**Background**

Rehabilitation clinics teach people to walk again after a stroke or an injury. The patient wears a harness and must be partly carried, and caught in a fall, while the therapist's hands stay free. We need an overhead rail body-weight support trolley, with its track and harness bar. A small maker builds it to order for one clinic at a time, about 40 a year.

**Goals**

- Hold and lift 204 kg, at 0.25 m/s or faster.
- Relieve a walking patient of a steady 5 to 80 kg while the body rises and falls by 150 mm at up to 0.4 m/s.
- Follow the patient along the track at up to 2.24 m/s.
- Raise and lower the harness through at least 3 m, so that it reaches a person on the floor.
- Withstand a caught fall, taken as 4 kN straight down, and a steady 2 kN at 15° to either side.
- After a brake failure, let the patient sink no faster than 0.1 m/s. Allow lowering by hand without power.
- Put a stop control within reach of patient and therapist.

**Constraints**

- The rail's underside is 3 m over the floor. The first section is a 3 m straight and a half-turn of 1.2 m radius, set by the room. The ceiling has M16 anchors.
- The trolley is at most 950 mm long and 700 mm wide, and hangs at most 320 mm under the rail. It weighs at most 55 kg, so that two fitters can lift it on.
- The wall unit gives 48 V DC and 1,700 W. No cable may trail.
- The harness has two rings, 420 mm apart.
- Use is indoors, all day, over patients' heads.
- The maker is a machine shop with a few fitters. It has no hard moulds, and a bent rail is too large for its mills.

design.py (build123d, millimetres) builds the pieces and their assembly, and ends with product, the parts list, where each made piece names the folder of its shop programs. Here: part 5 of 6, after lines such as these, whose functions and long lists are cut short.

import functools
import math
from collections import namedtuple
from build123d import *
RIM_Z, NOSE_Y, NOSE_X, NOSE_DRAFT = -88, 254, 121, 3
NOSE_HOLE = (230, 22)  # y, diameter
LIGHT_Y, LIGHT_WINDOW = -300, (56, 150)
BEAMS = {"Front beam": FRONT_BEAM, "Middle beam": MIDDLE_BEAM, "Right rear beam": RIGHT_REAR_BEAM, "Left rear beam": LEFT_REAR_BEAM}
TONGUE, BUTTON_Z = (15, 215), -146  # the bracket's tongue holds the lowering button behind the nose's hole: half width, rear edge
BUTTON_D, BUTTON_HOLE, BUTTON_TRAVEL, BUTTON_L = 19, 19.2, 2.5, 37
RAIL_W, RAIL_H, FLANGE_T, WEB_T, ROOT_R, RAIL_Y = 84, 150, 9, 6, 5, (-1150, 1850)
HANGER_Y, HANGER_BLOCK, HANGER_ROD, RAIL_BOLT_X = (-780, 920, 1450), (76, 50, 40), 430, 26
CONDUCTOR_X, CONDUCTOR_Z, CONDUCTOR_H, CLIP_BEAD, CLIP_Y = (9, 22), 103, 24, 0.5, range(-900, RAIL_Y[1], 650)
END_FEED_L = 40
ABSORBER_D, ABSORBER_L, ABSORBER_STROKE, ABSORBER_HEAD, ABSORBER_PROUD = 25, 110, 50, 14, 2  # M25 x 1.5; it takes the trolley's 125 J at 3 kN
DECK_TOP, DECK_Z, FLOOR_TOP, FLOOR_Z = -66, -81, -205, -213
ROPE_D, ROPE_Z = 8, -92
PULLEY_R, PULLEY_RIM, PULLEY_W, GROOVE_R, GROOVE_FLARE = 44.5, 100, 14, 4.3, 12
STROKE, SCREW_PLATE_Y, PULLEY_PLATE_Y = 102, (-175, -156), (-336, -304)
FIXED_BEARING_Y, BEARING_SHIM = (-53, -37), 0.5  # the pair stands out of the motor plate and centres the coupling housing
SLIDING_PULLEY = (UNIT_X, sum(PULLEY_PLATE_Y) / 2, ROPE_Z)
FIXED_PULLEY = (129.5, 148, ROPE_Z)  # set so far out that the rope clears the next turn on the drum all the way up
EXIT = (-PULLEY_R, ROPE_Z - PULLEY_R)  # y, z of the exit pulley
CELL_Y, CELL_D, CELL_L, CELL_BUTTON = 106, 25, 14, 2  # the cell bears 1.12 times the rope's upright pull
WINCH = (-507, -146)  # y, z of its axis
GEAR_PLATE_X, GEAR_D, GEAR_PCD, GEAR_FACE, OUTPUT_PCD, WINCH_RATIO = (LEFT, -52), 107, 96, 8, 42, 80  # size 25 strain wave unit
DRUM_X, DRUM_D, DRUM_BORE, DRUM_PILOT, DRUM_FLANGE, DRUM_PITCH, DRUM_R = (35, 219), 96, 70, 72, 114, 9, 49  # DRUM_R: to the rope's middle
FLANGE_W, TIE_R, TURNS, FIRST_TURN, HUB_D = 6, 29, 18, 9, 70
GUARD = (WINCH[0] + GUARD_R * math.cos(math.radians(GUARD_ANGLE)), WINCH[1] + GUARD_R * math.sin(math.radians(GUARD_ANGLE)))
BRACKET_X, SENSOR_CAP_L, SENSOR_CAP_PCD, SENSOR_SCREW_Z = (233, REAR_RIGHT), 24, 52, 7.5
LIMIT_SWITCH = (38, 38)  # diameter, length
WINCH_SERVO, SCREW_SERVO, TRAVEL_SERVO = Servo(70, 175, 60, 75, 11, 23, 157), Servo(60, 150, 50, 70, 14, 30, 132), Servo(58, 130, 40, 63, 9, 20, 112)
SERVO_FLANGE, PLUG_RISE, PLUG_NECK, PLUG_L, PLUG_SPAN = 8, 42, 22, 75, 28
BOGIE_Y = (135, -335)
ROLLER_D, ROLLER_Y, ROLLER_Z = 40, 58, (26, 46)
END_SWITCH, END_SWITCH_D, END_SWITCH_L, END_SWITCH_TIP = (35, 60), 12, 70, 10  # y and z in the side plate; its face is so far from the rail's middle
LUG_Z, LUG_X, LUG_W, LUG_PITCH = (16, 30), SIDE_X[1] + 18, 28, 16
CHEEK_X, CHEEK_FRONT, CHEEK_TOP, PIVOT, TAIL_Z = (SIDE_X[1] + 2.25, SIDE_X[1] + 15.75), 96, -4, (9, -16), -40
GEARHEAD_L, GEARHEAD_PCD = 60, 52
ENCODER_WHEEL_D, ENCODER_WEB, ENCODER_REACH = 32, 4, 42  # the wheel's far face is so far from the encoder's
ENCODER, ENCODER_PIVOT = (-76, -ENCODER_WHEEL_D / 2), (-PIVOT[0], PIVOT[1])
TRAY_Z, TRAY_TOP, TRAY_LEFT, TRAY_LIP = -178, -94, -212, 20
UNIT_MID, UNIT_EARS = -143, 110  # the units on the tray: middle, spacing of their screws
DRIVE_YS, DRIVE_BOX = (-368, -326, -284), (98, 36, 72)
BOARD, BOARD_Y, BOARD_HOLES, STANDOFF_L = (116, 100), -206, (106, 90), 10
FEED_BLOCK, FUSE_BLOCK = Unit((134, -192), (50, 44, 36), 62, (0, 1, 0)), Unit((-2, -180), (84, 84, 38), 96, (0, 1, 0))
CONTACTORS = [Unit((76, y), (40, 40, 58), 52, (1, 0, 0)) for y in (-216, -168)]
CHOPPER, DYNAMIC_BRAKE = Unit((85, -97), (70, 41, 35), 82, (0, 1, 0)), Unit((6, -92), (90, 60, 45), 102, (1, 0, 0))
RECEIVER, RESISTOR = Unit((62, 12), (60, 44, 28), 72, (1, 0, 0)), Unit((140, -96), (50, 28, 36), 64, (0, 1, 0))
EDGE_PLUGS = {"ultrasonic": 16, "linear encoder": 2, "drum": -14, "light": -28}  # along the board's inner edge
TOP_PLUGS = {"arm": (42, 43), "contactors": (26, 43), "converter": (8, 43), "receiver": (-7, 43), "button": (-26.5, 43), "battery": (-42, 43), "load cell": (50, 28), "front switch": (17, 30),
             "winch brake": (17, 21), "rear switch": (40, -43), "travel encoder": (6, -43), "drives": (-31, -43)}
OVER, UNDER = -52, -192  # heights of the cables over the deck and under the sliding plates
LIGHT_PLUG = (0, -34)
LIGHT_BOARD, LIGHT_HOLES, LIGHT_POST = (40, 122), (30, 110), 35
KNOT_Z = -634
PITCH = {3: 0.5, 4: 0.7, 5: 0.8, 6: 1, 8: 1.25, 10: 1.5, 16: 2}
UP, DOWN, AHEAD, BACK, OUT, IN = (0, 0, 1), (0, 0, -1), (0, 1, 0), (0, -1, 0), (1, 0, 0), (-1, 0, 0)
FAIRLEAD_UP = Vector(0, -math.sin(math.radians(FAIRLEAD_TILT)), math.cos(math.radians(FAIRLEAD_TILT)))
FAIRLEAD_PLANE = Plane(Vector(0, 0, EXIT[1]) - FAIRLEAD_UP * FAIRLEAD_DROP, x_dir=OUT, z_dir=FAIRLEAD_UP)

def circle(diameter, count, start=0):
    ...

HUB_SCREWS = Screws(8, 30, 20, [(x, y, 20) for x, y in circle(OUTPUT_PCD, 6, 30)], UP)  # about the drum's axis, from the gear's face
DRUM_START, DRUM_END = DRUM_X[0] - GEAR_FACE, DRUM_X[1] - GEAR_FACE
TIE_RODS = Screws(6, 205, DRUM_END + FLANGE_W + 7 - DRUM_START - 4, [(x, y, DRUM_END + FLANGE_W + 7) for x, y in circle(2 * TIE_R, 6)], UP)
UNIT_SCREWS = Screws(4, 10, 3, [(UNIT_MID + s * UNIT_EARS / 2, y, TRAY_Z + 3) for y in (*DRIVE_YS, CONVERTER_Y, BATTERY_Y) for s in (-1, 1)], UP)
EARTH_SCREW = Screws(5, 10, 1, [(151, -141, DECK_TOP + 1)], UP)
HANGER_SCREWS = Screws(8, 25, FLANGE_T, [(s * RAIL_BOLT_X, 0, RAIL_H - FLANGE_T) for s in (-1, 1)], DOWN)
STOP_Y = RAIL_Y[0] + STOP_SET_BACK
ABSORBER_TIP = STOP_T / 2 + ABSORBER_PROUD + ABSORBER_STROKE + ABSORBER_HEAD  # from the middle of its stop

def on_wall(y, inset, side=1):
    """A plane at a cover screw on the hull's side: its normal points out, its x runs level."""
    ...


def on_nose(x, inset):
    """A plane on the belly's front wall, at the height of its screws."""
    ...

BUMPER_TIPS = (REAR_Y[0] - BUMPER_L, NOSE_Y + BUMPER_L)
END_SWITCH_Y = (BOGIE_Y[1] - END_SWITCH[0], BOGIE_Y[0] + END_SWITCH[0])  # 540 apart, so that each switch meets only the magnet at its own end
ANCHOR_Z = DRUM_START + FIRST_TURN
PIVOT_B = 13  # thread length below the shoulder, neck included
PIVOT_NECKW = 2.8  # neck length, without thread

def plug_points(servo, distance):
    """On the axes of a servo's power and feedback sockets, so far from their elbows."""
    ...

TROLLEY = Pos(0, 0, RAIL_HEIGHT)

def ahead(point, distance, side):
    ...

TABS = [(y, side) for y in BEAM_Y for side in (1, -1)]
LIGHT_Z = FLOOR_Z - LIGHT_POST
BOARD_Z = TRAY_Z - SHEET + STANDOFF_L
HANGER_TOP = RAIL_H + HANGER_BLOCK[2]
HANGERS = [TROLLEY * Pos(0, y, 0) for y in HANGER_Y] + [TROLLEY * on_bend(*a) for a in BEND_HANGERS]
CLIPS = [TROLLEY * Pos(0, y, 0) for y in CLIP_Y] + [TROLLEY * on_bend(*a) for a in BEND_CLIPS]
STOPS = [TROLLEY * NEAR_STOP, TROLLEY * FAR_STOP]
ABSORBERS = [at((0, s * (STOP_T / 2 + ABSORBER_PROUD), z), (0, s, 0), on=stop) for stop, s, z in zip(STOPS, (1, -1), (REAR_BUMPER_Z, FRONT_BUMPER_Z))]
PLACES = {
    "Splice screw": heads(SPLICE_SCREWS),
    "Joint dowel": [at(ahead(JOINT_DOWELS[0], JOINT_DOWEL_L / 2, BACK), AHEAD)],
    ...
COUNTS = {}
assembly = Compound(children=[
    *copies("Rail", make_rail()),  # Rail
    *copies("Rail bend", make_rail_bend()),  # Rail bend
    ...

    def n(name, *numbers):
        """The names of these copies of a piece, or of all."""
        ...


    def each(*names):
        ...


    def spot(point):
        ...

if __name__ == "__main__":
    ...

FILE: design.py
    def made(name, material, finish, **more):
        return {"folder": name.lower().replace(" ", "_"), "material": material, "finish": finish, **more}

    def bought(name, material, finish, grams, *threads, **more):
        return {"bought": name, "material": material, "finish": finish, "grams": grams, **({"threads": list(threads)} if threads else {}), **more}

    def thread(male, d, z0, z1, pitch=None, x=0, y=0):
        return {"male": male, "d": d, "pitch": pitch or PITCH[d], "from": [x, y, z0], "to": [x, y, z1]}

    def socket_threads(servo):
        return [thread(True, 23, z, z + 8, 1, x, y) for x, y, z in plug_points(servo, PLUG_NECK)]

    def joined(kind, firsts, seconds):
        count = max(len(firsts), len(seconds))
        return [[firsts[k * len(firsts) // count], seconds[k * len(seconds) // count], kind] for k in range(count)]

    def hinge(name, on, point, axis, **more):
        return {"name": name, "type": "hinge", "on": on, "moves": name, "at": list(point), "axis": list(axis), **more}

    def slide(name, on, point, ends, **more):
        return {"name": name, "type": "slide", "on": on, "moves": name, "at": spot(point), "axis": list(AHEAD), "range": list(ends), **more}

    def plunger(name, on, place, stroke, **more):
        """The moving part of a bought unit, which is pushed in along the unit's -z."""
        return {"name": name, "type": "slide", "on": on, "moves": name, "at": list(place.position), "axis": list(-Plane(place).z_dir), "range": [0, stroke], **more}

    def put(what, side=None, travel=60, **more):
        return {"put": what if isinstance(what, list) else [what], **({"from": list(side), "travel": travel} if side else {}), **more}

    def group(name, *order):
        return {"group": name, "steps": list(order)}

    def cable(d, finish, *corners, bend=None):
        """A cable through corners, rounded to its bending radius. A corner is (x, y, z) on the frame, or (body, (x, y, z))."""
        corners = [(c[0], Vector(c[1])) if isinstance(c[0], str) else ("travel", Vector(c)) for c in corners]
        ways = [(b - a).normalized() for (_, a), (_, b) in zip(corners, corners[1:])]
        points, radius = [], bend or 3.1 * d
        for (body, corner), before, after in zip(corners, ways[:1] + ways, ways + ways[-1:]):
            half = math.radians(before.get_angle(after)) / 2
            if half < 0.01:
                points.append((body, corner, after))
            else:
                middle = corner + (after - before).normalized() * radius * (1 / math.cos(half) - 1)
                points += [(body, corner - before * radius * math.tan(half), before), (body, middle, (before + after).normalized()), (body, corner + after * radius * math.tan(half), after)]
        points = [p for p, last in zip(points, [None] + points) if not last or (p[1] - last[1]).length > 1]
        return {"d": d, "finish": finish, "through": [[body, [round(v, 2) for v in spot(tuple(p))], [round(v, 3) for v in way]] for body, p, way in points]}

    pieces = {
        "Rail": made("Rail", "aluminium 6061-T6", "white paint"),
        "Rail bend": made("Rail bend", "aluminium 6061-T6", "white paint"),
        "Splice plate": made("Splice plate", "aluminium 6061-T6", "white paint"),  # shimmed on site if the two extrusions differ in height
        "Splice screw": {"bought": "ISO4017 M8x25"},
        "Joint dowel": {"bought": "ISO2338 5x30"},
        "Joint diamond pin": bought("diamond locating pin, shank 5 m6 x 15, head 4.9 x 12 with 1.5 lands, hardened steel", "hardened steel", "ground steel", 3.5),  # set with its lands up and down
        "Hanger block": made("Hanger block", "aluminium 6061-T6", "white paint", threads=[thread(False, 16, RAIL_H, HANGER_TOP)] + [thread(False, 8, RAIL_H, RAIL_H + 18, x=x) for x, _, _ in HANGER_SCREWS.points]),
        "Hanger screw": {"bought": "ISO4017 M8x25"},
        "Hanger rod": {"bought": "ROD M16x430 8.8", "finish": "blackened steel"},
        "Hanger nut": {"bought": "ISO4032 M16"},
        "Brace": bought("slotted strut channel 41 x 21, 620 long, with rod fitting", "steel", "#686b6c paint", 950),
        "Conductor bar": bought("two-pole conductor bar 60 V 40 A, copper in PVC, 3 m", "PVC", "black plastic", 1900),
        "Conductor bend": bought("two-pole conductor bar 60 V 40 A, copper in PVC, 180 degree curve, R 1185, with straight ends and plug-in joint", "PVC", "black plastic", 2960),
        "End feed": bought("end feed for the conductor bar, with screw clamps and cable gland", "PA6", "black plastic", 60),
        "Conductor clip": bought("conductor bar hanger clip", "PA6", "black plastic", 8),
        "Clip screw": {"bought": "ISO7380 M5x10"},
        "Rail stop": made("Rail stop", "aluminium 6061-T6", "white paint"),
        "Front stop": made("Front stop", "aluminium 6061-T6", "white paint"),
        "Stop screw": {"bought": "ISO4017 M8x25"},
        "Shock absorber": bought("hydraulic shock absorber M25 x 1.5, 50 mm stroke, 150 J, with return spring", "steel", "blackened steel", 270, thread(True, ABSORBER_D, 0, -ABSORBER_L, 1.5)),
        "Shock absorber rod": bought("hydraulic shock absorber M25 x 1.5, 50 mm stroke, 150 J, with return spring", "steel", "bright steel", 60),
        "Absorber nut": bought("lock nut M25 x 1.5, 30 across flats", "steel", "blackened steel", 18, thread(False, ABSORBER_D, 0, 8, 1.5)),
        "End magnet": bought("neodymium ring magnet 12 x 3, countersunk for M3", "steel", "nickel", 2.2),
        "Magnet screw": {"bought": "ISO10642 M3x8"},
        "Deck": made("Deck", "aluminium 6061-T6", "black anodised"),
        "Lower frame": made("Lower frame", "aluminium 6061-T6", "black anodised"),
        "Motor plate": made("Motor plate", "aluminium 6061-T6", "black anodised"),
        "Rod post": made("Rod post", "aluminium 6061-T6", "black anodised"),
        "Winch plate": made("Winch plate", "aluminium 6061-T6", "black anodised"),
        "Bumper block": made("Bumper block", "aluminium 6061-T6", "black anodised"),
        "Deck screw": {"bought": "ISO4762 M6x20"},
        "Deck dowel": {"bought": "ISO2338 5x20"},
        "Lower frame screw": {"bought": "ISO7380 M6x20"},
        "Bumper block screw": {"bought": "ISO4762 M6x50"},
        "Bumper": bought("rubber bumper 20 x 15 with M6 stud", "rubber", "grey rubber", 12, thread(True, 6, 0, -10)),
        "Guide rod": bought("hardened and ground shaft 20 h6 x 406", "bearing steel", "ground steel", 1000),
        "Rod set screw": {"bought": "ISO4026 M6x16"},
        "Stop sleeve": made("Stop sleeve", "aluminium 6061-T6", "aluminium"),
        "Stroke buffer": bought("polyurethane buffer washer 20 x 38 x 10", "rubber", "#c8781e rubber", 10),
        "Rear buffer": bought("polyurethane buffer washer 20 x 38 x 10", "rubber", "#c8781e rubber", 10),
        "Stop pillar": made("Stop pillar", "aluminium 6061-T6", "aluminium"),
        "Pillar buffer": bought("polyurethane buffer 20 x 10, 92 Shore A, with M6 stud", "rubber", "#c8781e rubber", 9, thread(True, 6, 0, -10)),
        "Pillar screw": {"bought": "ISO4762 M6x25"},
        "Screw plate": made("Screw plate", "aluminium 6061-T6", "aluminium"),
        "Pulley plate": made("Pulley plate", "aluminium 6061-T6", "aluminium"),
        "Ball bush": bought("self-aligning linear ball bush 20 x 32 x 45, high load, 4000 N", "bearing steel", "ground steel", 66),
        "Bush housing": made("Bush housing", "aluminium 6061-T6", "black anodised"),
        "Bush carrier": made("Bush carrier", "aluminium 6061-T6", "black anodised"),
        "Stop ring": bought("polyurethane buffer washer 31 x 42 x 4", "rubber", "#c8781e rubber", 3),
        "Main spring": made("Main spring", "spring steel", "white paint"),
        "Slide tie": {"bought": "ROD M6x185"},
        "Slide tie lock nut": {"bought": "ISO4035 M6"},
        "Slide tie nut": {"bought": "ISO7040 M6"},
        "Ball screw": bought("ball screw and nut 16 x 5, thread 375 long, 13.5 kN", "bearing steel", "bright steel", 620, thread(True, 12, FIXED_BEARING_Y[1] + 1, FIXED_BEARING_Y[1] + 18, 1)),
        "Ball nut": bought("ball screw and nut 16 x 5, thread 375 long, 13.5 kN", "bearing steel", "grey steel", 220),
        "Nut screw": {"bought": "ISO4762 M5x20"},
        "Fixed bearing inner ring": bought("angular contact ball bearing 7001 A, 12 x 28 x 8, sealed, for pairing", "bearing steel", "ground steel", 8),
        "Fixed bearing outer ring": bought("angular contact ball bearing 7001 A, 12 x 28 x 8, sealed, for pairing", "bearing steel", "ground steel", 14),
        "Floating bearing inner ring": {"bought": "BEARING 6000"},
        "Floating bearing outer ring": {"bought": "BEARING 6000"},
        "Screw circlip": bought("shaft circlip DIN 471 10 x 1", "spring steel", "blackened steel", 0.4, flexible=True),
        "Bearing shim": bought("shim ring 20 x 28 x 0.5, steel, DIN 988", "steel", "bright steel", 1.2),
        "Bearing spacer": made("Bearing spacer", "stainless steel 303", "stainless steel"),
        "Bearing nut": {"bought": "ISO10511 M12x1"},
        "Coupling": bought("bellows clamp coupling 30 x 34, bores 10 and 14, 8 N m", "aluminium", "aluminium", 50),
        "Coupling housing": made("Coupling housing", "aluminium 6061-T6", "black anodised"),
        "Housing screw": {"bought": "ISO4762 M5x30"},
        "Screw motor": bought("brushless servo motor 60 mm, 48 V 600 W, 1.9 N m, 3000 rpm, with encoder and 24 V 2 N m spring brake", "aluminium", "black paint", 1650, *socket_threads(SCREW_SERVO)),
        "Screw motor rotor": bought("brushless servo motor 60 mm, 48 V 600 W, 1.9 N m, 3000 rpm, with encoder and 24 V 2 N m spring brake", "steel", "bright steel", 380),
        "Screw motor screw": {"bought": "ISO4762 M5x20"},
        "Pulley": made("Pulley", "aluminium 6061-T6", "aluminium"),
        "Pulley bearing inner ring": bought("deep groove ball bearing 61908-2RS C3, 40 x 62 x 12, 10 kN static", "bearing steel", "ground steel", 46),
        "Pulley bearing outer ring": bought("deep groove ball bearing 61908-2RS C3, 40 x 62 x 12, 10 kN static", "bearing steel", "ground steel", 70),
        "Pulley sleeve": made("Pulley sleeve", "aluminium 6061-T6", "aluminium"),
        "Pulley spacer": made("Pulley spacer", "aluminium 6061-T6", "aluminium"),
        "Fixed pulley sleeve": made("Fixed pulley sleeve", "aluminium 6061-T6", "aluminium"),
        "Fixed pulley spacer": made("Fixed pulley spacer", "aluminium 6061-T6", "aluminium"),
        "Pulley screw": {"bought": "ISO10642 M8x35"},
        "Rope keeper": made("Rope keeper", "acetal (POM)", "black plastic"),
        "Keeper screw": {"bought": "ISO4762 M4x20"},
        "Fork bracket": made("Fork bracket", "aluminium 6061-T6", "black anodised"),
        "Fork bracket screw": {"bought": "ISO4762 M8x35"},
        "Fork bearing cup": bought("drawn cup needle bearing HK1616, 16 x 22 x 16", "case-hardened sheet steel", "bright steel", 8.8),
        "Fork bearing needles": bought("drawn cup needle bearing HK1616, 16 x 22 x 16", "bearing steel 100Cr6 needles in a steel cage", "bright steel", 7.2),
        "Fork pin": bought("hardened dowel pin 16 m6 x 26, steel, ISO 8734", "hardened steel", "ground steel", 41),
        "Exit fork": made("Exit fork", "aluminium 6061-T6", "black anodised"),
        "Exit pin": made("Exit pin", "stainless steel 303", "stainless steel"),
        "Exit sleeve": made("Exit sleeve", "aluminium 6061-T6", "aluminium"),
        "Exit circlip": bought("shaft circlip DIN 471 12 x 1", "spring steel", "blackened steel", 0.5, flexible=True),
        "Load cell": bought("compression load cell 8.9 kN, M8 stud and load button, 2 mV/V", "stainless steel", "stainless steel", 50, thread(True, 8, 0, -10)),
        "Cell bolt": {"bought": "ISO4017 M8x30"},
        "Cell bolt nut": {"bought": "ISO4032 M8"},
        "Fairlead wedge": made("Fairlead wedge", "aluminium 6061-T6", "black anodised"),
        "Wedge screw": {"bought": "ISO7380 M6x20"},
        "Fairlead": made("Fairlead", "aluminium 6061-T6", "black anodised"),
        "Fairlead screw": {"bought": "ISO4762 M6x20"},
        "Fairlead pin": bought("hardened dowel pin 8 m6 x 120, steel, ISO 8734", "hardened steel", "ground steel", 47),
        "Rope roller": made("Rope roller", "acetal (POM)", "black plastic"),
        "Arm bracket": made("Arm bracket", "aluminium 6061-T6", "black anodised"),
        "Arm bracket screw": {"bought": "ISO4762 M4x30"},
        "Rope arm": made("Rope arm", "aluminium 6061-T6", "black anodised"),
        "Rope guide": made("Rope guide", "acetal (POM)", "black plastic"),
        "Guide screw": {"bought": "ISO4762 M3x12"},
        "Arm potentiometer": bought("precision potentiometer 5 k, single turn, ball bearings", "aluminium", "#2a4f9a plastic", 18, thread(True, 10, 0, 8, 0.75)),
        "Arm potentiometer shaft": bought("precision potentiometer 5 k, single turn, ball bearings", "stainless steel", "stainless steel", 6),
        "Drum potentiometer": bought("geared limit switch with two cams and 10 k potentiometer, twenty turns", "aluminium", "#2a4f9a plastic", 75, thread(True, 10, 0, 8, 0.75)),
        "Drum potentiometer shaft": bought("geared limit switch with two cams and 10 k potentiometer, twenty turns", "stainless steel", "stainless steel", 7),
        "Shaft set screw": {"bought": "ISO4026 M4x6"},
        "Linear encoder": bought("linear encoder with rod, 125 mm stroke, 5 um, 5 V", "aluminium", "black paint", 190),
        "Linear encoder rod": bought("linear encoder with rod, 125 mm stroke, 5 um, 5 V", "stainless steel", "stainless steel", 57),
        "Scale screw": {"bought": "ISO4762 M4x25"},
        "Ultrasonic sensor": bought("ultrasonic distance sensor M12, 20 to 200 mm, 24 V", "brass", "nickel", 25, thread(True, 12, 0, 50, 1)),
        "Ultrasonic sensor nut": {"bought": "ISO4035 M12x1"},
        "Gear plate": made("Gear plate", "aluminium 6061-T6", "black anodised"),
        "Drum bracket": made("Drum bracket", "aluminium 6061-T6", "black anodised"),
        "Winch bracket screw": {"bought": "ISO4762 M6x30"},
        "Guard shaft": bought("hardened and ground shaft 8 h6 x 300", "bearing steel", "ground steel", 118),
        "Winch motor": bought("brushless servo motor 70 mm, 48 V 1000 W, 1.9 N m, 5000 rpm, with encoder and 24 V 4 N m spring brake with hand release", "aluminium", "black paint", 2150, *socket_threads(WINCH_SERVO)),
        "Winch motor rotor": bought("brushless servo motor 70 mm, 48 V 1000 W, 1.9 N m, 5000 rpm, with encoder and 24 V 4 N m spring brake with hand release", "steel", "bright steel", 470),
        "Brake release": bought("brushless servo motor 70 mm, 48 V 1000 W, 1.9 N m, 5000 rpm, with encoder and 24 V 4 N m spring brake with hand release", "steel", "blackened steel", 60),
        "Winch motor screw": {"bought": "ISO4762 M5x20"},
        "Gear housing": bought("strain wave reducer, housed high-torque unit 25, 80 to 1, 82 N m nominal, 113 N m continuous limit, 178 N m repeated peak, 332 N m momentary peak, with crossed roller bearing and lip seal", "steel", "blackened steel", 950),
        "Gear output": bought("strain wave reducer, housed high-torque unit 25, 80 to 1, 82 N m nominal, 113 N m continuous limit, 178 N m repeated peak, 332 N m momentary peak, with crossed roller bearing and lip seal", "steel", "blackened steel", 400, *[thread(False, 8, GEAR_FACE - GEAR_PLATE_X[1], GEAR_FACE - GEAR_PLATE_X[1] - 13, x=x, y=y) for x, y, _ in HUB_SCREWS.points]),
        "Wave generator": bought("strain wave reducer, housed high-torque unit 25, 80 to 1, 82 N m nominal, 113 N m continuous limit, 178 N m repeated peak, 332 N m momentary peak, with crossed roller bearing and lip seal", "steel", "bright steel", 150),
        "Gear screw": {"bought": "ISO4762 M5x35"},
        "Drum hub": made("Drum hub", "aluminium 6061-T6", "black anodised", threads=[thread(False, 6, DRUM_START + 4, DRUM_START - 10, x=x, y=y) for x, y, _ in TIE_RODS.points]),
        "Drum": made("Drum", "aluminium 6061-T6", "black anodised"),
        "Drum end": made("Drum end", "aluminium 6061-T6", "black anodised"),
        "Hub screw": {"bought": "ISO4762 M8x30"},
        "Tie rod": {"bought": "ROD M6x205"},
        "Tie nut": {"bought": "ISO7040 M6"},
        "Drum dowel": {"bought": "ISO2338 5x12"},
        "Drum bearing inner ring": {"bought": "BEARING 6004"},
        "Drum bearing outer ring": {"bought": "BEARING 6004"},
        "Sensor cap": made("Sensor cap", "aluminium 6061-T6", "black anodised"),
        "Sensor cap screw": {"bought": "ISO4762 M4x12"},
        "Wound rope": bought("rope 8 mm, polyester over HMPE, 25 kN", "polyester", "#1c2f55 fabric", 250),
        "Servo plug": bought("keyed M23 motor plug, 30 A, 60 A for 10 s", "zinc", "nickel", 80, thread(False, 23, PLUG_NECK, PLUG_NECK + 8, 1)),
        "Swivel post": made("Swivel post", "alloy steel 42CrMo4", "blackened steel"),
        "Swivel washer": made("Swivel washer", "acetal (POM)", "black plastic"),
        "Swivel bush": bought("wrapped composite bush 20 x 23 x 25, steel-backed PTFE, ISO 3547", "steel", "tin", 19),
        "Thrust bearing housing washer": bought("thrust ball bearing 51104, 20 x 35 x 10", "bearing steel 100Cr6", "ground steel", 14.4),
        "Thrust bearing balls": bought("thrust ball bearing 51104, 20 x 35 x 10", "bearing steel 100Cr6 balls in a pressed steel cage", "bright steel", 9.8),
        "Thrust bearing shaft washer": bought("thrust ball bearing 51104, 20 x 35 x 10", "bearing steel 100Cr6", "ground steel", 14.8),
        "Post washer": {"bought": "ISO7089 M16"},
        "Post nut": {"bought": "ISO4035 M16x1.5"},
        "Bogie block": made("Bogie block", "aluminium 6061-T6", "black anodised"),
        "Side plate": made("Side plate", "aluminium 6061-T6", "black anodised"),
        "Side plate screw": {"bought": "ISO4762 M6x25"},
        "Side dowel": {"bought": "ISO2338 5x20"},
        "Wheel axle": made("Wheel axle", "alloy steel 42CrMo4", "blackened steel"),
        "Load wheel": bought("hard polyurethane wheel 64 x 30 on a steel core, with two sealed ball bearings, bore 12, 300 kg", "polyurethane", "#b9b4a8 plastic", 290),
        "Load wheel hub": bought("hard polyurethane wheel 64 x 30 on a steel core, with two sealed ball bearings, bore 12, 300 kg", "bearing steel", "bright steel", 27),
        "Wheel circlip": bought("shaft circlip DIN 471 12 x 1", "spring steel", "blackened steel", 0.5, flexible=True),
        "Axle washer": {"bought": "ISO7089 M10"},
        "Axle nut": {"bought": "ISO7040 M10"},
        "Roller bracket": made("Roller bracket", "aluminium 6061-T6", "black anodised"),
        "Roller bracket screw": {"bought": "ISO4762 M5x25"},
        "Guide roller": bought("polyurethane guide roller 40 x 18 with sealed ball bearing, bore 8", "polyurethane", "black plastic", 40),
        "Guide roller hub": bought("polyurethane guide roller 40 x 18 with sealed ball bearing, bore 8", "bearing steel", "bright steel", 12),
        "Roller screw": {"bought": "ISO4762 M8x30"},
        "Counter bracket": made("Counter bracket", "aluminium 6061-T6", "black anodised"),
        "Counter bracket screw": {"bought": "ISO4762 M8x45"},
        "Counter roller": bought("hard polyurethane roller 40 x 18 with two sealed ball bearings, bore 8, 120 kg", "polyurethane", "black plastic", 48),
        "Counter roller hub": bought("hard polyurethane roller 40 x 18 with two sealed ball bearings, bore 8, 120 kg", "bearing steel", "bright steel", 12),
        "Counter roller screw": {"bought": "ISO4762 M8x35"},
        "End switch": bought("magnetic proximity switch M12 x 1, 70 long, 24 V, bistable", "brass", "nickel", 35, thread(True, END_SWITCH_D, 0, END_SWITCH_L, 1)),
        "End switch nut": {"bought": "ISO4035 M12x1"},
        "Collector": bought("sprung two-pole current collector 60 V 40 A", "PA6-GF30", "black plastic", 170),
        "Spring lug": made("Spring lug", "aluminium 6061-T6", "black anodised"),
        "Lug screw": {"bought": "ISO4762 M5x25"},
        "Adjusting screw": {"bought": "ISO4017 M6x40"},
        "Adjuster nut": {"bought": "ISO4035 M6"},
        "Spring cap": made("Spring cap", "stainless steel 303", "stainless steel"),
        "Preload spring": made("Preload spring", "spring steel", "blackened steel"),
        "Spring seat screw": {"bought": "ISO4762 M4x8"},
        "Motor cheek": made("Motor cheek", "aluminium 6061-T6", "black anodised"),
        "Bearing cheek": made("Bearing cheek", "aluminium 6061-T6", "black anodised"),
        "Rocker bridge": made("Rocker bridge", "aluminium 6061-T6", "black anodised"),
        "Bridge screw": {"bought": "ISO4762 M5x16"},
        "Pivot screw": bought("shoulder screw 10 x 16, M8, ISO 7379, 12.9", "alloy steel 12.9", "blackened steel", 24.1, thread(True, 8, -PIVOT_NECKW, -PIVOT_B)),
        "Pivot washer": {"bought": "NYLON M10"},
        "Pivot bush": bought("sintered bronze bush 10 x 14 x 10", "sintered bronze", "bronze", 5),
        "Gearhead": bought("planetary gearbox 60 mm, 7 to 1, 25 N m", "steel", "stainless steel", 620, *[thread(False, 5, 0, 9, x=x, y=y) for x, y in circle(GEARHEAD_PCD, 4, 45)], *[thread(False, 4, GEARHEAD_L, GEARHEAD_L - 11, x=x, y=y) for x, y in circle(TRAVEL_SERVO.pcd, 4, 45)]),
        "Gearhead output": bought("planetary gearbox 60 mm, 7 to 1, 25 N m", "steel", "bright steel", 180),
        "Gearhead input": bought("planetary gearbox 60 mm, 7 to 1, 25 N m", "steel", "bright steel", 80),
        "Gearhead screw": {"bought": "ISO4762 M5x20"},
        "Travel motor": bought("brushless servo motor 58 mm, 48 V 290 W, 0.55 N m, 5000 rpm, with encoder and 24 V 1.4 N m spring brake", "aluminium", "black paint", 1150, *socket_threads(TRAVEL_SERVO)),
        "Travel motor rotor": bought("brushless servo motor 58 mm, 48 V 290 W, 0.55 N m, 5000 rpm, with encoder and 24 V 1.4 N m spring brake", "steel", "bright steel", 320),
        "Travel motor screw": {"bought": "ISO4762 M4x16"},
        "Drive shaft": made("Drive shaft", "alloy steel 42CrMo4", "blackened steel"),
        "Drive wheel": bought("polyurethane drive roller 63.5 x 40, bore 15 with keyway", "polyurethane", "black plastic", 260),
        "Drive key": bought("parallel key DIN 6885 A 5 x 5 x 25", "steel", "bright steel", 5),

        "Drive circlip": bought("shaft circlip DIN 471 15 x 1", "spring steel", "blackened steel", 0.7, flexible=True),
        "Drive set screw": {"bought": "ISO4026 M6x8"},
        "Drive bearing inner ring": {"bought": "BEARING 6000"},
        "Drive bearing outer ring": {"bought": "BEARING 6000"},
        "Encoder plate": made("Encoder plate", "aluminium 6061-T6", "black anodised"),
        "Encoder lug": made("Encoder lug", "aluminium 6061-T6", "black anodised"),
        "Encoder spring": made("Encoder spring", "spring steel", "blackened steel"),
        "Travel encoder": bought("incremental encoder 38 mm, 1024 lines, 5 V", "aluminium", "black paint", 95, *[thread(False, 3, 0, 6, x=x, y=y) for x, y in circle(28, 3, 90)]),
        "Travel encoder shaft": bought("incremental encoder 38 mm, 1024 lines, 5 V", "stainless steel", "stainless steel", 8),
        "Encoder wheel": bought("measuring wheel 32 x 12, rubber tread, clamp hub 6", "rubber", "black rubber", 18),
        "Encoder screw": {"bought": "ISO4762 M3x8"},
        "Front beam": made("Front beam", "aluminium 5052-H32", "black anodised"),
        "Middle beam": made("Middle beam", "aluminium 5052-H32", "black anodised"),
        "Right rear beam": made("Right rear beam", "aluminium 5052-H32", "black anodised"),
        "Left rear beam": made("Left rear beam", "aluminium 5052-H32", "black anodised"),
        "Nose bracket": made("Nose bracket", "aluminium 5052-H32", "black anodised"),
        "Beam screw": {"bought": "ISO7380 M5x16"},
        "Nose screw": {"bought": "ISO7380 M5x12"},
        "Beam nut": {"bought": "CLINCH M4"},
        "Electronics tray": made("Electronics tray", "aluminium 5052-H32", "aluminium"),
        "Tray screw": {"bought": "ISO7380 M5x12"},
        "Tray nut": {"bought": "CLINCH M4"},
        "Board standoff": {"bought": "STANDOFF M3x10"},
        "Servo drive": bought("servo drive 48 V 30 A, 60 A peak, CAN, two-channel safe torque off, two limit inputs, separate 24 V brake supply", "aluminium", "dark grey paint", 380),
        "Converter": bought("DC-DC converter 48 V to 24 V, 100 W", "aluminium", "aluminium", 300),
        "Battery": bought("LiFePO4 backup battery pack 22.4 V 2.5 Ah, with protection, thermistor and charger", "ABS", "#2a4f9a plastic", 680),
        "Feed block": bought("two-pole covered terminal block 60 V 60 A, four 6 mm2 clamps a pole", "PA6", "black plastic", 80),
        "Fuse block": bought("covered fuse and terminal block 58 V 60 A, with blade fuses of 30, 20, 10 and 5 A", "PA6", "black plastic", 150),
        "Contactor": bought("sealed DC contactor 50 A, 24 V 0.1 A coil with suppressor, mirror contact, 40 x 58", "PA6-GF30", "black plastic", 190),
        "Brake chopper": bought("brake chopper 48 V, 12 A, for an outside resistor", "aluminium", "dark grey paint", 90),
        "Dynamic brake": bought("dynamic brake unit for a servo motor: three 40 A break contacts on 0.33 ohm 60 W resistors, 24 V 0.1 A coil, mirror contact", "aluminium", "dark grey paint", 330),
        "Stop receiver": bought("two-channel safety radio stop receiver 24 V, with two relay outputs", "ABS", "black plastic", 110),
        "Lowering button body": bought("panel push button 19 mm, momentary, flush, 5 A, two break contacts and one make contact", "stainless steel", "stainless steel", 21.6, thread(True, BUTTON_D, 0, -16, 1)),
        "Lowering button": bought("panel push button 19 mm, momentary, flush, 5 A, two break contacts and one make contact", "stainless steel", "stainless steel", 3.6),
        "Lowering button nut": bought("panel push button 19 mm, momentary, flush, 5 A, two break contacts and one make contact", "brass", "nickel", 4.2, thread(False, BUTTON_D, 0, 3, 1)),
        "Brake resistor": bought("wire-wound brake resistor 4.7 ohm 50 W", "ceramic", "white paint", 70),
        "Unit screw": {"bought": "ISO7380 M4x10"},
        "Earth terminal": bought("ring terminal M5, 2.5 mm2", "copper", "tin", 2),
        "Earth screw": {"bought": "ISO7380 M5x10"},
        "Feed comb": made("Feed comb", "resin", "black plastic"),
        "Motor comb": made("Motor comb", "resin", "black plastic"),
        "Sensor comb": made("Sensor comb", "resin", "black plastic"),
        "Comb screw": {"bought": "ISO7380 M4x10"},
        "Grommet": bought("oblong rubber grommet 90 x 27, for 2.3 mm sheet", "rubber", "black rubber", 2),
        "Control board": made("Control board", "FR4", "green"),
        "Light board": made("Light board", "FR4", "green"),
        "Board post": bought("hexagon standoff M3 x 35, male and female", "brass", "nickel", 7, thread(True, 3, 0, -6), thread(False, 3, LIGHT_POST, LIGHT_POST - 8)),
        "Board screw": {"bought": "ISO7380 M3x6"},
        "Belly cover": made("Belly cover", "ABS V0", "#1d5596 paint"),
        "Right surround": made("Right surround", "ABS V0", "#c9cbce paint"),
        "Right side cover": made("Right side cover", "ABS V0", "#1b1b1d paint"),
        "Right pod": made("Right pod", "resin", "#1b1b1d paint"),
        "Right pod cap": made("Right pod cap", "resin", "#aeb2b8 paint"),
        "Left surround": made("Left surround", "ABS V0", "#c9cbce paint"),
        "Left side cover": made("Left side cover", "ABS V0", "#1b1b1d paint"),
        "Left pod": made("Left pod", "resin", "#1b1b1d paint"),
        "Left pod cap": made("Left pod cap", "resin", "#aeb2b8 paint"),
        "Rope bezel": made("Rope bezel", "resin", "#aeb2b8 paint"),
        "Rope insert": made("Rope insert", "resin", "black plastic"),
        "Gloss panel": made("Gloss panel", "ABS V0", "#0b0c12 plastic"),
        "Light guide": made("Light guide", "resin", "#2448ff plastic"),
        "Badge": made("Badge", "resin", "#4673a8 paint"),
        "Cover screw": {"bought": "ISO7380 M4x16", "finish": "blackened steel"},
        "Rope knot": bought("knotted and whipped eye of the 8 mm rope", "polyester", "#5577aa fabric", 25),
        "Swivel eye": bought("swivel eye bolt M10, ball bearing, 10 kN", "steel", "blackened steel", 80),
        "Swivel stud": bought("swivel eye bolt M10, ball bearing, 10 kN", "steel", "blackened steel", 45, thread(True, 10, 0, -20)),
        "Bar core": made("Bar core", "aluminium 6061-T6", "black anodised"),
        "Bar rim": made("Bar rim", "foam", "#141416 foam"),
        "Bar pad": made("Bar pad", "foam", "#141416 foam"),
        "Eyelet": made("Eyelet", "stainless steel 303", "stainless steel"),
        "Carabiner": bought("oval screw-gate carabiner 120 x 10, 25 kN", "steel", "dark grey steel", 170),
        "Harness ring": bought("body-weight support harness with thigh cuffs and two triangle rings, size M", "stainless steel", "stainless steel", 42),
        "Harness": bought("body-weight support harness with thigh cuffs and two triangle rings, size M", "polyester webbing", "#1a1a1c fabric", 1400),
        "Stop button body": bought("wireless emergency stop transmitter with its own battery, latching 36 mm mushroom button and belt clip", "ABS", "black plastic", 120),
        "Stop button": bought("wireless emergency stop transmitter with its own battery, latching 36 mm mushroom button and belt clip", "ABS", "#c0281e plastic", 10),
    }

    def own(side):
        """The copies that one of the four side plates carries, numbered from 1."""
        corners = (2 * side - 1, 2 * side)
        return ([c for name in ("Side plate", "Wheel axle", "Load wheel hub", "Wheel circlip", "Axle washer", "Axle nut") for c in n(name, side)] + n("Side plate screw", *range(3 * side - 2, 3 * side + 1))
                + [c for name in ("Roller bracket", "Guide roller hub", "Roller screw") for c in n(name, *corners)] + n("Roller bracket screw", *range(4 * side - 3, 4 * side + 1)) + n("Side dowel", *corners))

    def swivel(k):
        return ([c for name in ("Bogie block", "Swivel bush", "Thrust bearing housing washer", "Collector", "Counter bracket") for c in n(name, k)] + own(2 * k - 1) + own(2 * k)
                + [c for name in ("Counter bracket screw", "Counter roller hub", "Counter roller screw") for c in n(name, 2 * k - 1, 2 * k)] + n("End switch", 3 - k) + n("End switch nut", 3 - k))

    bodies = {
        "rail": each("Rail", "Rail bend", "Splice plate", "Splice screw", "Joint dowel", "Joint diamond pin", "Hanger block", "Hanger screw", "Hanger rod", "Hanger nut", "Brace", "Conductor bar", "Conductor bend", "End feed", "Conductor clip", "Clip screw",
                     "Rail stop", "Front stop", "Stop screw", "Shock absorber", "Absorber nut", "End magnet", "Magnet screw"),
        **{f"absorber {k}": n("Shock absorber rod", k) for k in (1, 2)},
        "drive bogie": swivel(1) + each("Spring lug", "Adjusting screw", "Adjuster nut", "Spring cap", "Preload spring") + n("Pivot screw", 1, 2) + n("Pivot washer", 1, 2) + n("Lug screw", *range(1, 7)),
        "idler bogie": swivel(2) + each("Encoder lug", "Encoder spring") + ["Pivot screw-3", "Pivot washer-3"] + n("Lug screw", 7, 8, 9, 10),
        "encoder arm": each("Encoder plate", "Travel encoder", "Encoder screw") + ["Pivot bush-3"],
        "rocker": each("Motor cheek", "Bearing cheek", "Rocker bridge", "Bridge screw", "Spring seat screw", "Gearhead", "Gearhead screw", "Travel motor", "Travel motor screw", "Drive bearing outer ring") + n("Pivot bush", 1, 2) + n("Servo plug", 5, 6),
        "drive wheel": each("Drive shaft", "Drive wheel", "Drive key", "Drive circlip", "Drive set screw", "Drive bearing inner ring", "Gearhead output"),
        "travel rotor": each("Travel motor rotor", "Gearhead input"),
        "encoder wheel": each("Encoder wheel", "Travel encoder shaft"),
        **{f"thrust balls {k}": n("Thrust bearing balls", k) for k in (1, 2)},
        **{f"load wheel {k}": n("Load wheel", k) for k in range(1, 5)},
        **{f"guide roller {k}": n("Guide roller", k) for k in range(1, 9)},
        **{f"counter roller {k}": n("Counter roller", k) for k in range(1, 5)},
        "screw plate": each("Screw plate", "Bush carrier", "Stop ring", "Ball nut", "Nut screw", "Linear encoder", "Main spring", "Slide tie", "Slide tie lock nut", "Slide tie nut") + n("Ball bush", 1, 2) + n("Scale screw", 1, 2),
        "ball screw": each("Ball screw", "Fixed bearing inner ring", "Floating bearing inner ring", "Screw circlip", "Bearing spacer", "Bearing nut", "Coupling", "Screw motor rotor"),
        "pulley plate": each("Pulley plate", "Bush housing", "Linear encoder rod") + n("Ball bush", 3, 4, 5, 6) + n("Scale screw", 3, 4) + ["Pulley bearing inner ring-1", "Pulley sleeve-1", "Pulley spacer-1", "Pulley screw-1", "Rope keeper-1"] + n("Keeper screw", 1, 2),
        **{name: [f"Pulley-{k}", f"Pulley bearing outer ring-{k}"] for k, name in enumerate(("sliding pulley", "fixed pulley", "exit pulley"), 1)},
        "exit fork": each("Exit fork", "Fork pin", "Fork bearing needles", "Exit pin", "Exit circlip", "Exit sleeve", "Cell bolt", "Cell bolt nut") + ["Pulley bearing inner ring-3", "Pulley spacer-2"],
        **{f"rope roller {k}": n("Rope roller", k) for k in range(1, 5)},
        "lowering button": n("Lowering button"),
        "stop button": n("Stop button"),
        "brake release": n("Brake release"),
        "rope arm": each("Rope arm", "Rope guide", "Guide screw", "Arm potentiometer shaft") + ["Shaft set screw-1"],
        "winch": each("Gear output", "Drum hub", "Drum", "Drum end", "Hub screw", "Tie rod", "Tie nut", "Drum dowel", "Drum bearing inner ring", "Drum potentiometer shaft", "Wound rope") + ["Shaft set screw-2"],
        "winch rotor": each("Winch motor rotor", "Wave generator"),
        "rope": each("Rope knot", "Swivel eye"),
        "bar": each("Swivel stud", "Bar core", "Bar rim", "Bar pad", "Eyelet", "Carabiner", "Harness ring", "Harness", "Stop button body"),
    }
    taken = {c for body in bodies.values() for c in body}
    bodies["travel"] = [c for c in each(*COUNTS) if c not in taken]  # the frame and all that is fixed to it

    ROPE_PER_DEGREE = math.radians(DRUM_R)
    TRAVEL = (STOP_Y + ABSORBER_TIP - BUMPER_TIPS[0], RAIL_Y[1] - NOSE_Y)
    ROPE_EXIT = (0, 0, EXIT[1] - 8)
    HALF_STROKE = (-STROKE / 2, STROKE / 2)
    FORK_PLAY = -1.15  # degrees, until the pulley meets its keeper
    BOGIE_OF = ("drive bogie", "idler bogie")

    def side_steps(side):
        """One side plate with its wheel and rollers, built aside."""
        out, corners = OUT if side % 2 else IN, (2 * side - 1, 2 * side)
        inward = tuple(-v for v in out)
        return group(f"side {side}", put(n("Side plate", side)), put(n("Roller bracket", *corners), inward), put(n("Roller bracket screw", *range(4 * side - 3, 4 * side + 1)), out),
                     *[put(n("Guide roller", k) + n("Guide roller hub", k), DOWN) for k in corners], put(n("Roller screw", *corners), DOWN),
                     put(n("Wheel axle", side), inward), put(n("Axle washer", side), out), put(n("Axle nut", side), out), put(n("Load wheel", side) + n("Load wheel hub", side), inward), put(n("Wheel circlip", side), inward))

    def bogie_steps(k):
        return [put(n("Bogie block", k)), put(n("Swivel bush", k), DOWN),
                *[step for side, out in ((2 * k - 1, OUT), (2 * k, IN)) for step in (
                    put(n("Side dowel", 2 * side - 1, 2 * side), out), side_steps(side), put(f"@side {side}", out, 90), put(n("Side plate screw", *range(3 * side - 2, 3 * side + 1)), out))],
                put(n("End switch", 3 - k), IN, 70), put(n("End switch nut", 3 - k), IN)]

    def counter_steps(k, side):
        """A counter bracket gets its rollers on the bench, and goes on once the post's nuts are locked."""
        rollers = [(j, tuple(Plane(PLACES["Counter roller"][j - 1]).z_dir)) for j in (2 * k - 1, 2 * k)]
        return [group(f"counter {k}", put(n("Counter bracket", k)), *[step for j, out in rollers for step in (put(n("Counter roller", j) + n("Counter roller hub", j), out), put(n("Counter roller screw", j), out))]),
                put(f"@counter {k}", path=[[0, 20 * side[1], 0], [0, 0, 12], [0, 70 * side[1], 0], [0, 0, 150]]), put(n("Counter bracket screw", 2 * k - 1, 2 * k), path=[[0, 80 * side[1], 0], [0, 0, 150]])]

    def bearing(name, *numbers):
        return n(f"{name} inner ring", *numbers) + n(f"{name} outer ring", *numbers)

    def pulley_steps(k, side, *more):
        return group(f"pulley {k}", put(n("Pulley", k)), put(bearing("Pulley bearing", k), side), *more)

    def flat_pulley_steps(k, name, side):
        return [put(f"{name} spacer-1", side), pulley_steps(k, DOWN), put(f"@pulley {k}", side), put(f"{name} sleeve-1", side), put(n("Pulley screw", k), side),
                put(n("Rope keeper", k), side), put(n("Keeper screw", 2 * k - 1, 2 * k), side)]

    def stop_steps(k, name):
        """An end stop gets its shock absorber on the bench."""
        out = against(Plane(ABSORBERS[k - 1]).z_dir)
        return [group(name, put(n(name)), put(n("Shock absorber", k) + n("Shock absorber rod", k), out, 190), put(n("Absorber nut", k), out)), put(f"@{name}", DOWN),
                *bolt_steps("Stop screw", 2 * k - 2, STOPS[k - 1], 30), *bolt_steps("Stop screw", 2 * k - 1, STOPS[k - 1], 30)]

    def clip_steps(numbers):
        return [put(n(name, k + 1), tuple(Plane(CLIPS[k]).x_dir)) for k in numbers for name in ("Conductor clip", "Clip screw")]

    def bolt_steps(name, pair, frame, lift):
        """A pair of bolts that come in sideways between the rail's flanges."""
        return [put(n(name, 2 * pair + k), path=[[0, 0, lift], list(Plane(frame).x_dir * out)]) for k, out in ((1, -60), (2, 60))]

    def hanger_steps(numbers):
        return [step for k in numbers for step in (put(n("Hanger block", k + 1), UP), *bolt_steps("Hanger screw", k, HANGERS[k], -30))]

    def tab_side(y, side):
        return tuple(on_wall(y, 0, side).z_dir)

    def against(side):
        return tuple(-v for v in side)

    trolley = group(
        "trolley",
        put("Lower frame-1"), put("Sensor comb-1", UP), put(n("Comb screw", 5, 6), UP), put("Fairlead wedge-1", DOWN), put(n("Wedge screw"), UP),
        group("motor plate", put("Motor plate-1"), put(bearing("Fixed bearing", 1), AHEAD), put(bearing("Fixed bearing", 2), AHEAD), put("Bearing shim-1", AHEAD),
              put("Coupling housing-1", AHEAD), put(n("Housing screw"), BACK), put("Ultrasonic sensor-1", AHEAD, 90), put("Ultrasonic sensor nut-1", AHEAD, 90), put("Deck dowel-2", UP)),
        put("@motor plate", UP), put(n("Lower frame screw", 3, 4), DOWN),
        group("rod post", put("Rod post-1"), put("Deck dowel-1", UP), put("Arm bracket-1", AHEAD), put(n("Arm bracket screw"), BACK), put(each("Arm potentiometer", "Arm potentiometer shaft"), IN),
              group("rope arm", put("Rope arm-1"), put("Rope guide-1", DOWN), put(n("Guide screw"), DOWN)), put("@rope arm", OUT), put("Shaft set screw-1", UP)),
        put("@rod post", path=[[-12, 0, 0], [0, 120, 0]]), put(n("Lower frame screw", 1, 2), DOWN),
        group("fairlead", put("Fairlead-1"), put(n("Rope roller", 1, 2), against(FAIRLEAD_UP)), put(n("Fairlead pin"), FAIRLEAD_PLANE.y_dir, 130)),
        put("@fairlead", against(FAIRLEAD_UP)), put(n("Fairlead screw"), against(FAIRLEAD_UP)),
        group("screw plate", put("Screw plate-1"), put(n("Bush carrier"), BACK), put(n("Ball bush", 1, 2), BACK), put(n("Stop ring"), BACK), put(["Ball screw-1", "Ball nut-1"], AHEAD, 320), put(n("Nut screw"), AHEAD), put("Linear encoder-1", DOWN), put(n("Scale screw", 1, 2), DOWN),
              put("Slide tie-1", BACK), put("Slide tie lock nut-1", BACK, 230)),
        put("@screw plate", BACK, 460), put("Bearing spacer-1", AHEAD, 90), put("Bearing nut-1", AHEAD, 90), put("Coupling-1", AHEAD),
        group("screw motor", put(each("Screw motor", "Screw motor rotor")), put(n("Servo plug", 3, 4), BACK)), put("@screw motor", AHEAD), put(n("Screw motor screw"), AHEAD, 150),
        put("Stop sleeve-1", IN), put("Stop sleeve-2", OUT), put(n("Stroke buffer"), UP), put(n("Guide rod"), BACK, 420), put("Rod set screw-1", IN), put("Rod set screw-2", OUT), put(n("Main spring"), BACK, 290),
        group("pulley plate", put("Pulley plate-1"), put(n("Bush housing"), AHEAD, 90), put(n("Ball bush", 3, 4), BACK), put(n("Ball bush", 5, 6), AHEAD, 90), put("Linear encoder rod-1", DOWN), put(n("Scale screw", 3, 4), DOWN),
              *flat_pulley_steps(1, "Pulley", UP)),
        put("@pulley plate", BACK, 290), put("Slide tie nut-1", BACK), put(n("Rear buffer"), BACK, 70),
        group("winch",
              put("Gear plate-1"), put(each("Gear housing", "Gear output", "Wave generator"), OUT), put(n("Gear screw"), OUT), put(each("Winch motor", "Winch motor rotor", "Brake release"), IN), put(n("Winch motor screw"), IN, 190),
              put("Drum hub-1", OUT), put(n("Hub screw"), OUT), put("Drum dowel-1", OUT), put("Drum-1", OUT), put("Wound rope-1", in_place="wound"), put("Drum end-1", OUT), put(n("Tie rod"), OUT, 230), put(n("Tie nut"), OUT),
              put(n("Rope roller", 3, 4), (0, GUARD[0] - WINCH[0], GUARD[1] - WINCH[1])), put("Guard shaft-1", OUT, 310), put(bearing("Drum bearing"), OUT), put("Drum bracket-1", OUT),
              put("Sensor cap-1", OUT), put(n("Sensor cap screw"), OUT), put(each("Drum potentiometer", "Drum potentiometer shaft"), OUT), put("Shaft set screw-2", AHEAD, 30),
              group("winch plate", put("Winch plate-1"), put(n("Stop pillar"), AHEAD), put(n("Pillar screw"), BACK), put(n("Pillar buffer"), AHEAD)),
              put("@winch plate", AHEAD), put(n("Winch bracket screw"), AHEAD), put(n("Deck dowel", 3, 4), UP), put(n("Servo plug", 1, 2), OUT), put(bearing("Floating bearing"), AHEAD)),
        put("@winch", BACK, 240), put("Screw circlip-1", BACK, 6), put(n("Lower frame screw", 5, 6, 7), DOWN),
        group("deck", put("Deck-1"), put(n("Swivel post"), DOWN, 90), put("Bumper-1", AHEAD), put("Load cell-1", DOWN),
              *[step for name, beam in BEAMS.items() for step in (
                  group(name, put(f"{name}-1"), *[put(n("Beam nut", 1 + TABS.index((beam.y, side))), against(tab_side(beam.y, side)), 10) for side in beam.sides]), put(f"@{name}", DOWN))],
              group("nose bracket", put("Nose bracket-1"), put(n("Beam nut", 7, 8), against(on_nose(0, 0).z_dir), 10), put(each("Lowering button body", "Lowering button"), DOWN), put("Lowering button nut-1", UP, 40)),
              put("@nose bracket", DOWN), put(each("Beam screw", "Nose screw"), DOWN), *flat_pulley_steps(2, "Fixed pulley", DOWN),
              group("exit fork", put("Fork bracket-1"), put(n("Deck dowel", 5, 6), UP), put(each("Fork bearing cup", "Fork bearing needles"), OUT),
                    group("fork", put("Exit fork-1"), group("cell bolt", put("Cell bolt-1"), put("Cell bolt nut-1", DOWN)), put("@cell bolt", UP)), put("@fork", DOWN), put("Fork pin-1", OUT),
                    pulley_steps(3, OUT, put("Pulley spacer-2", IN), put("Exit sleeve-1", OUT), put("Exit sleeve-2", IN)), put("@pulley 3", BACK, 90), put("Exit pin-1", IN), put("Exit circlip-1", OUT)),
              put("@exit fork", DOWN), put(n("Fork bracket screw"), UP)),
        put("@deck", UP, 130), put(n("Deck screw"), UP), put("Bumper block-1", UP), put(n("Bumper block screw"), UP), put("Bumper-2", BACK),
        put("Earth terminal-1", UP), put("Earth screw-1", UP), put(each("Feed comb", "Motor comb"), UP), put(n("Comb screw", 1, 2, 3, 4), UP),
        group("tray", put("Electronics tray-1"), put(n("Tray nut"), DOWN), put(n("Board standoff"), DOWN), put("Grommet-1", OUT, 20), put(each("Servo drive", "Converter", "Battery"), UP, 90), put(n("Unit screw", *range(1, 11)), UP, 90),
              put("Control board-1", UP, 90), put(n("Board screw", 1, 2, 3, 4), UP, 90)),
        put("@tray", path=[[-30, 0, 0], [0, 0, -140]]), put(n("Tray screw"), IN, 25),
        put(n("Board post"), DOWN), put("Light board-1", DOWN), put(n("Board screw", 5, 6, 7, 8), DOWN),
        group("drive bogie", *bogie_steps(1),
              group("rocker", put("Motor cheek-1"), put("Pivot bush-1", IN), put(each("Gearhead", "Gearhead output", "Gearhead input"), OUT), put(n("Gearhead screw"), IN),
                    put(each("Travel motor", "Travel motor rotor"), OUT), put(n("Travel motor screw"), OUT, 140), put(n("Servo plug", 5, 6), IN, 12),
                    group("drive wheel", put("Drive shaft-1"), put("Drive key-1", AHEAD), put("Drive wheel-1", IN, 100), put("Drive circlip-1", IN)), put("@drive wheel", IN), put("Drive set screw-1", AHEAD),
                    group("bearing cheek", put("Bearing cheek-1"), put("Pivot bush-2", OUT), put(bearing("Drive bearing"), OUT)), put("@bearing cheek", IN),
                    put("Rocker bridge-1", AHEAD), put(n("Bridge screw"), AHEAD), put(n("Spring seat screw"), UP)),
              put("@rocker", DOWN, 90), put(n("Pivot washer", 1, 2), DOWN, 90), put("Pivot screw-1", OUT), put("Pivot screw-2", IN), put(n("Preload spring"), UP, 12), put(n("Spring cap"), UP, 12),
              put("Spring lug-1", OUT), put("Spring lug-2", IN), put("Collector-1", OUT, 90), put(n("Lug screw", 1, 2, 5, 6), OUT), put(n("Lug screw", 3, 4), IN), put(n("Adjuster nut"), UP), put(n("Adjusting screw"), UP)),
        group("idler bogie", *bogie_steps(2),
              group("encoder", put("Encoder plate-1"), put("Pivot bush-3", IN), put(each("Travel encoder", "Travel encoder shaft"), OUT), put(n("Encoder screw"), IN), put("Encoder wheel-1", IN)),
              put("Pivot washer-3", OUT), put("@encoder", OUT), put("Pivot screw-3", OUT), put("Encoder spring-1", BACK), put("Encoder lug-1", BACK), put("Collector-2", OUT, 90), put(n("Lug screw", 7, 8, 9, 10), OUT)),
        put(n("Swivel washer"), UP, 80), put("@drive bogie", UP, 80), put("@idler bogie", UP, 80),
        *[put([f"Thrust bearing {part}-{k}" for part in ("housing washer", "balls", "shaft washer")], path=[[0, 0, 33], [0, -120, 0]]) for k in (1, 2)],
        put(n("Post washer"), path=[[0, 0, 24], [0, -120, 0]]), put(n("Post nut", 1, 3), path=[[0, 0, 20], [0, -120, 0]]), put(n("Post nut", 2, 4), path=[[0, 0, 12], [0, -120, 0]]),
        *counter_steps(1, BACK), *counter_steps(2, AHEAD),
        put(each("Feed block", "Fuse block", "Contactor", "Brake chopper", "Dynamic brake", "Stop receiver", "Brake resistor"), UP, 160), put(n("Unit screw")[len(UNIT_SCREWS.points):], UP, 160),
        group("covers", put("Belly cover-1"), put("Rope insert-1", UP, 180), put("Rope bezel-1", DOWN), put("Gloss panel-1", DOWN), put("Light guide-1", DOWN), put("Badge-1", DOWN),
              *[step for name, out in (("Right", OUT), ("Left", IN)) for step in (
                  put(f"{name} surround-1", DOWN), put(f"{name} side cover-1", UP, 130), put(f"{name} pod-1", (out[0], -0.5, 0), 120), put(f"{name} pod cap-1", (0, -1, -0.7)))]),
        put("@covers", DOWN, 220), *[put(n("Cover screw", k), tab_side(*tab), 20) for k, tab in enumerate(TABS, 1)], put(n("Cover screw", 7, 8), tuple(on_nose(0, 0).z_dir), 20))

    bar = group("bar", put("Bar core-1"), put("Bar rim-1", AHEAD), put("Bar rim-2", BACK), put("Bar pad-1", AHEAD), put("Bar pad-2", BACK), put(n("Eyelet", 1, 2), BACK), put(n("Eyelet", 3, 4), AHEAD),
                put(each("Swivel stud", "Swivel eye"), UP))

    def board_edge(name):
        return (UNIT_MID + BOARD[0] / 2 - 1, BOARD_Y + EDGE_PLUGS[name], BOARD_Z + 4.8)

    def board_top(name, z=BOARD_Z + 1.6):
        return (UNIT_MID + TOP_PLUGS[name][0], BOARD_Y + TOP_PLUGS[name][1], z)

    def plug_end(number):
        return tuple((PLACES["Servo plug"][number - 1] * Pos(0, 0, PLUG_L)).position - TROLLEY.position)

    def into_window(name):
        """From under the sliding plates up through the tray's window to a plug on the board's edge."""
        x, y, z = board_edge(name)
        return [(-30, y, UNDER), (-60, y, z), (x, y, z)]

    def onto_drive(number, x, z, dy=0):
        return [(x, DRIVE_YS[number] + dy, z), (x, DRIVE_YS[number] + dy, TRAY_Z + DRIVE_BOX[2])]

    def turn_at(point, **new):
        return tuple(new.get(axis, v) for axis, v in zip("xyz", point))

    def off_pulley(pulley, side, end, other):
        """The corner in which the rope leaves a flat pulley's +x or -x side toward another point; end: the side, +y or -y, that it wraps."""
        lean = math.atan((side * (other[0] - pulley[0]) - PULLEY_R) / abs(other[1] - pulley[1]))
        return (pulley[0] + side * PULLEY_R * math.tan(math.pi / 4 - lean / 2), pulley[1] + end * PULLEY_R, pulley[2])

    def down_to_board(name, z):
        """Along the trolley at a height, and down onto a plug on the board's top."""
        return [board_top(name, z), board_top(name)]

    def wall(unit, side):
        """The x or y of the face of a unit on the deck that looks to that side."""
        k = 0 if side[0] else 1
        return unit.at[k] + side[k] * unit.box[0 if unit.way[k] else 1] / 2

    TAKE_OFF = (GEAR_FACE + ANCHOR_Z + TURNS * DRUM_PITCH, WINCH[0], WINCH[1] + DRUM_R)
    BLOCK_LEFT, DRIVE_END = wall(FUSE_BLOCK, IN), UNIT_MID - DRIVE_BOX[0] / 2
    FEED_END = (sum(CONDUCTOR_X) / 2, RAIL_Y[0] - END_FEED_L, CONDUCTOR_Z)
    FEED_X, (CONTACTOR_X, FIRST_Y), SECOND_Y = LUG_X + 40, CONTACTORS[0].at, CONTACTORS[1].at[1]
    MAST_Y = [y + ROLLER_Y for y in BOGIE_Y]
    CELL = (-CELL_D / 2, CELL_Y, DECK_Z - CELL_L / 2)
    DRUM_POT = (BRACKET_X[1] + SENSOR_CAP_L + 14, WINCH[0] + LIMIT_SWITCH[0] / 2, WINCH[1])
    ENCODER_END = (CHEEK_X[0] + ENCODER_WEB + 52, BOGIE_Y[1] + ENCODER[0], ENCODER[1])
    LIGHT_LEAD = (LIGHT_PLUG[0], LIGHT_Y - LIGHT_PLUG[1], LIGHT_Z)
    BUTTON_END = (0, NOSE_HOLE[0], BUTTON_Z + BUTTON_L)
    RECEIVER_LEAD = (wall(RECEIVER, IN), 28, OVER)
    SHORTING_LEAD, LOWERING_LEAD = (wall(DYNAMIC_BRAKE, IN), -72, -34), (wall(DYNAMIC_BRAKE, IN), -112, -54)
    REAR_LEAD, FRONT_LEAD = [(-END_SWITCH_TIP - END_SWITCH_L, y, END_SWITCH[1]) for y in END_SWITCH_Y]
    FEED, MOTOR, FEEDBACK, SIGNAL = "black rubber", "black rubber", "#2d3a30 rubber", "dark grey rubber"

    # Supply rails
    #   48 V SELV, 35 A at most: wall unit (40 A fuse) -> end feed -> conductor bar -> two collectors (2 x 6 mm2) -> feed block -> two contactors in series -> fuse block, with the chopper and its resistor.
    #     No mains reaches rail or trolley; the earth terminal bonds the frame to the cables' screens.
    #   48 V from the fuse block to drive 1 (2 x 4 mm2, fused 30 A), drive 2 (2 x 2.5 mm2, 20 A) and drive 3 (2 x 1.5 mm2, 10 A); 48 V, 2 A to the converter, fused 5 A, ahead of the contactors.
    #   24 V, 2.1 A: converter, or the battery if the rail is dead -> control board (3 A fuse) -> drive logic, stop receiver, ultrasonic sensor, end switches, light board;
    #     and 1.4 A of it through both stop relays -> the contactors' and the dynamic brake's coils, and the supply of all three spring brakes.
    #     The controller measures both sources. It holds the battery's load switch on only while a patient hangs in the rope, so that the pack stays full overnight, and starts no session on a weak pack.
    #   22.4 V, 0.5 A for lowering: battery, ahead of its load switch -> a 1 A fuse of its own -> lowering button -> mirror contact of the dynamic brake -> winch brake.
    #   5 V, 0.4 A and 3.3 V, 0.3 A: regulators on the control board -> encoders, load cell, potentiometers, radio controller.
    # Loads and inputs
    #   Winch motor 24 A, 39 A peak, with its 24 V 0.5 A brake: drive 1, plug 1 (4 x 4 + 2 x 0.75 mm2); its encoder: plug 2. The dynamic brake is wired to the same motor and brake terminals (3 x 2.5 + 2 x 0.5 mm2).
    #   Ball screw motor 15 A, 40 A peak, with its 24 V 0.3 A brake: drive 2, plug 4 (4 x 2.5 + 2 x 0.5 mm2); its encoder: plug 3.
    #   Travel motor 7 A, 21 A peak, with its 24 V 0.3 A brake: drive 3, plug 5 (4 x 1.5 + 2 x 0.5 mm2); its encoder: plug 6.
    #   Load cell: bridge amplifier; potentiometers and ultrasonic sensor: analogue inputs; linear and travel encoder: counter inputs; one cable each to the control board.
    #   The drum's two limit cams and the two end switches go through the board straight to the limit inputs of drives 1 and 3, past the controller. Each bars one way only, so that the axis can back out.
    #   Drives: CAN, 24 V logic, the brakes' supply, the four limits and both torque-off channels in one cable from the control board, looped from drive to drive.
    # Stop: two relays on the control board feed the two torque-off channels and, in series, the contactors, the dynamic brake and the spring brakes. When either drops, all three brakes close, whatever the drives do,
    #   and the dynamic brake shorts the winch motor through its resistors, so that 204 kg sink at only 80 mm/s if the winch brake fails.
    #   In series with each relay's coil lie a contact of the safety radio receiver (the mushroom button on the harness, or loss of its signal), a break contact of the lowering button,
    #   and a transistor that stays on only while the controller sends pulses. The controller reads back both channels and the contactors' mirror contacts.
    # Emergency lowering needs no controller, drive or rail: a pole on the button in the nose drops the stop relays and lifts the winch brake, and the patient sinks on the dynamic brake for as long as it is pressed.
    #   With a flat battery or a broken lead, the yoke on the winch motor lifts the brake by hand.
    cables = [
        cable(ROPE_D, "#2f5596 fabric", ("winch", TAKE_OFF), off_pulley(FIXED_PULLEY, 1, 1, TAKE_OFF), off_pulley(FIXED_PULLEY, -1, 1, ahead(SLIDING_PULLEY, PULLEY_R, OUT)),
              *[("pulley plate", off_pulley(SLIDING_PULLEY, side, -1, other)) for side, other in ((1, ahead(FIXED_PULLEY, PULLEY_R, IN)), (-1, (0, 0)))],
              (0, 0, ROPE_Z), ROPE_EXIT, ("rope", (0, 0, KNOT_Z)), bend=PULLEY_R),
        cable(12, FEED, *[("rail", p) for p in (FEED_END, ahead(FEED_END, 45, BACK), turn_at(ahead(FEED_END, 45, BACK), z=RAIL_H + HANGER_ROD))]),
        cable(12.5, FEED, ("drive bogie", (LUG_X, MAST_Y[0], 60)), ("drive bogie", (FEED_X, MAST_Y[0], 60)), (FEED_X, 70, 60), (FEED_X, 20, -56), (FEED_X, wall(FEED_BLOCK, AHEAD), -56)),
        cable(12.5, FEED, ("idler bogie", (LUG_X, MAST_Y[1], 60)), ("idler bogie", (FEED_X, MAST_Y[1], 60)), (FEED_X, MAST_Y[1], -46), (FEED_X, wall(FEED_BLOCK, BACK), -46)),
        cable(3, "#7a9a2a rubber", (EARTH_SCREW.points[0][0], wall(FEED_BLOCK, AHEAD), DECK_TOP + 2.5), turn_at(ahead(EARTH_SCREW.points[0], 18, BACK), z=DECK_TOP + 2.5)),
        cable(5, FEED, (wall(FEED_BLOCK, IN), FIRST_Y + 8, -40), (wall(CONTACTORS[0], OUT), FIRST_Y, -40)),
        cable(5, FEED, (CONTACTOR_X, wall(CONTACTORS[0], AHEAD), -40), (CONTACTOR_X, wall(CONTACTORS[1], BACK), -40)),
        cable(5, FEED, (wall(CONTACTORS[1], IN), SECOND_Y, -40), (wall(FUSE_BLOCK, OUT), SECOND_Y, -40)),
        *[cable(d, FEED, (wall(FEED_BLOCK, IN), FEED_BLOCK.at[1], z), (wall(FUSE_BLOCK, OUT), FEED_BLOCK.at[1], z)) for d, z in ((5, -58), (3, -50))],  # the return, and the converter's feed
        *[cable(4, SIGNAL, (wall(unit, IN), unit.at[1], -54), (wall(FUSE_BLOCK, OUT), unit.at[1], -54)) for unit in CONTACTORS],
        cable(6, FEED, (wall(CHOPPER, IN), wall(CHOPPER, BACK) + 5, -40), (wall(FUSE_BLOCK, OUT), wall(FUSE_BLOCK, AHEAD) - 6, -40)),
        *[cable(3, "white rubber", (wall(CHOPPER, OUT), RESISTOR.at[1] + dy, -44), (RESISTOR.at[0] - 10, RESISTOR.at[1] + dy, -44)) for dy in (-21, 22)],

        cable(10, MOTOR, SHORTING_LEAD, turn_at(SHORTING_LEAD, x=-148), *onto_drive(0, -148, SHORTING_LEAD[2])),
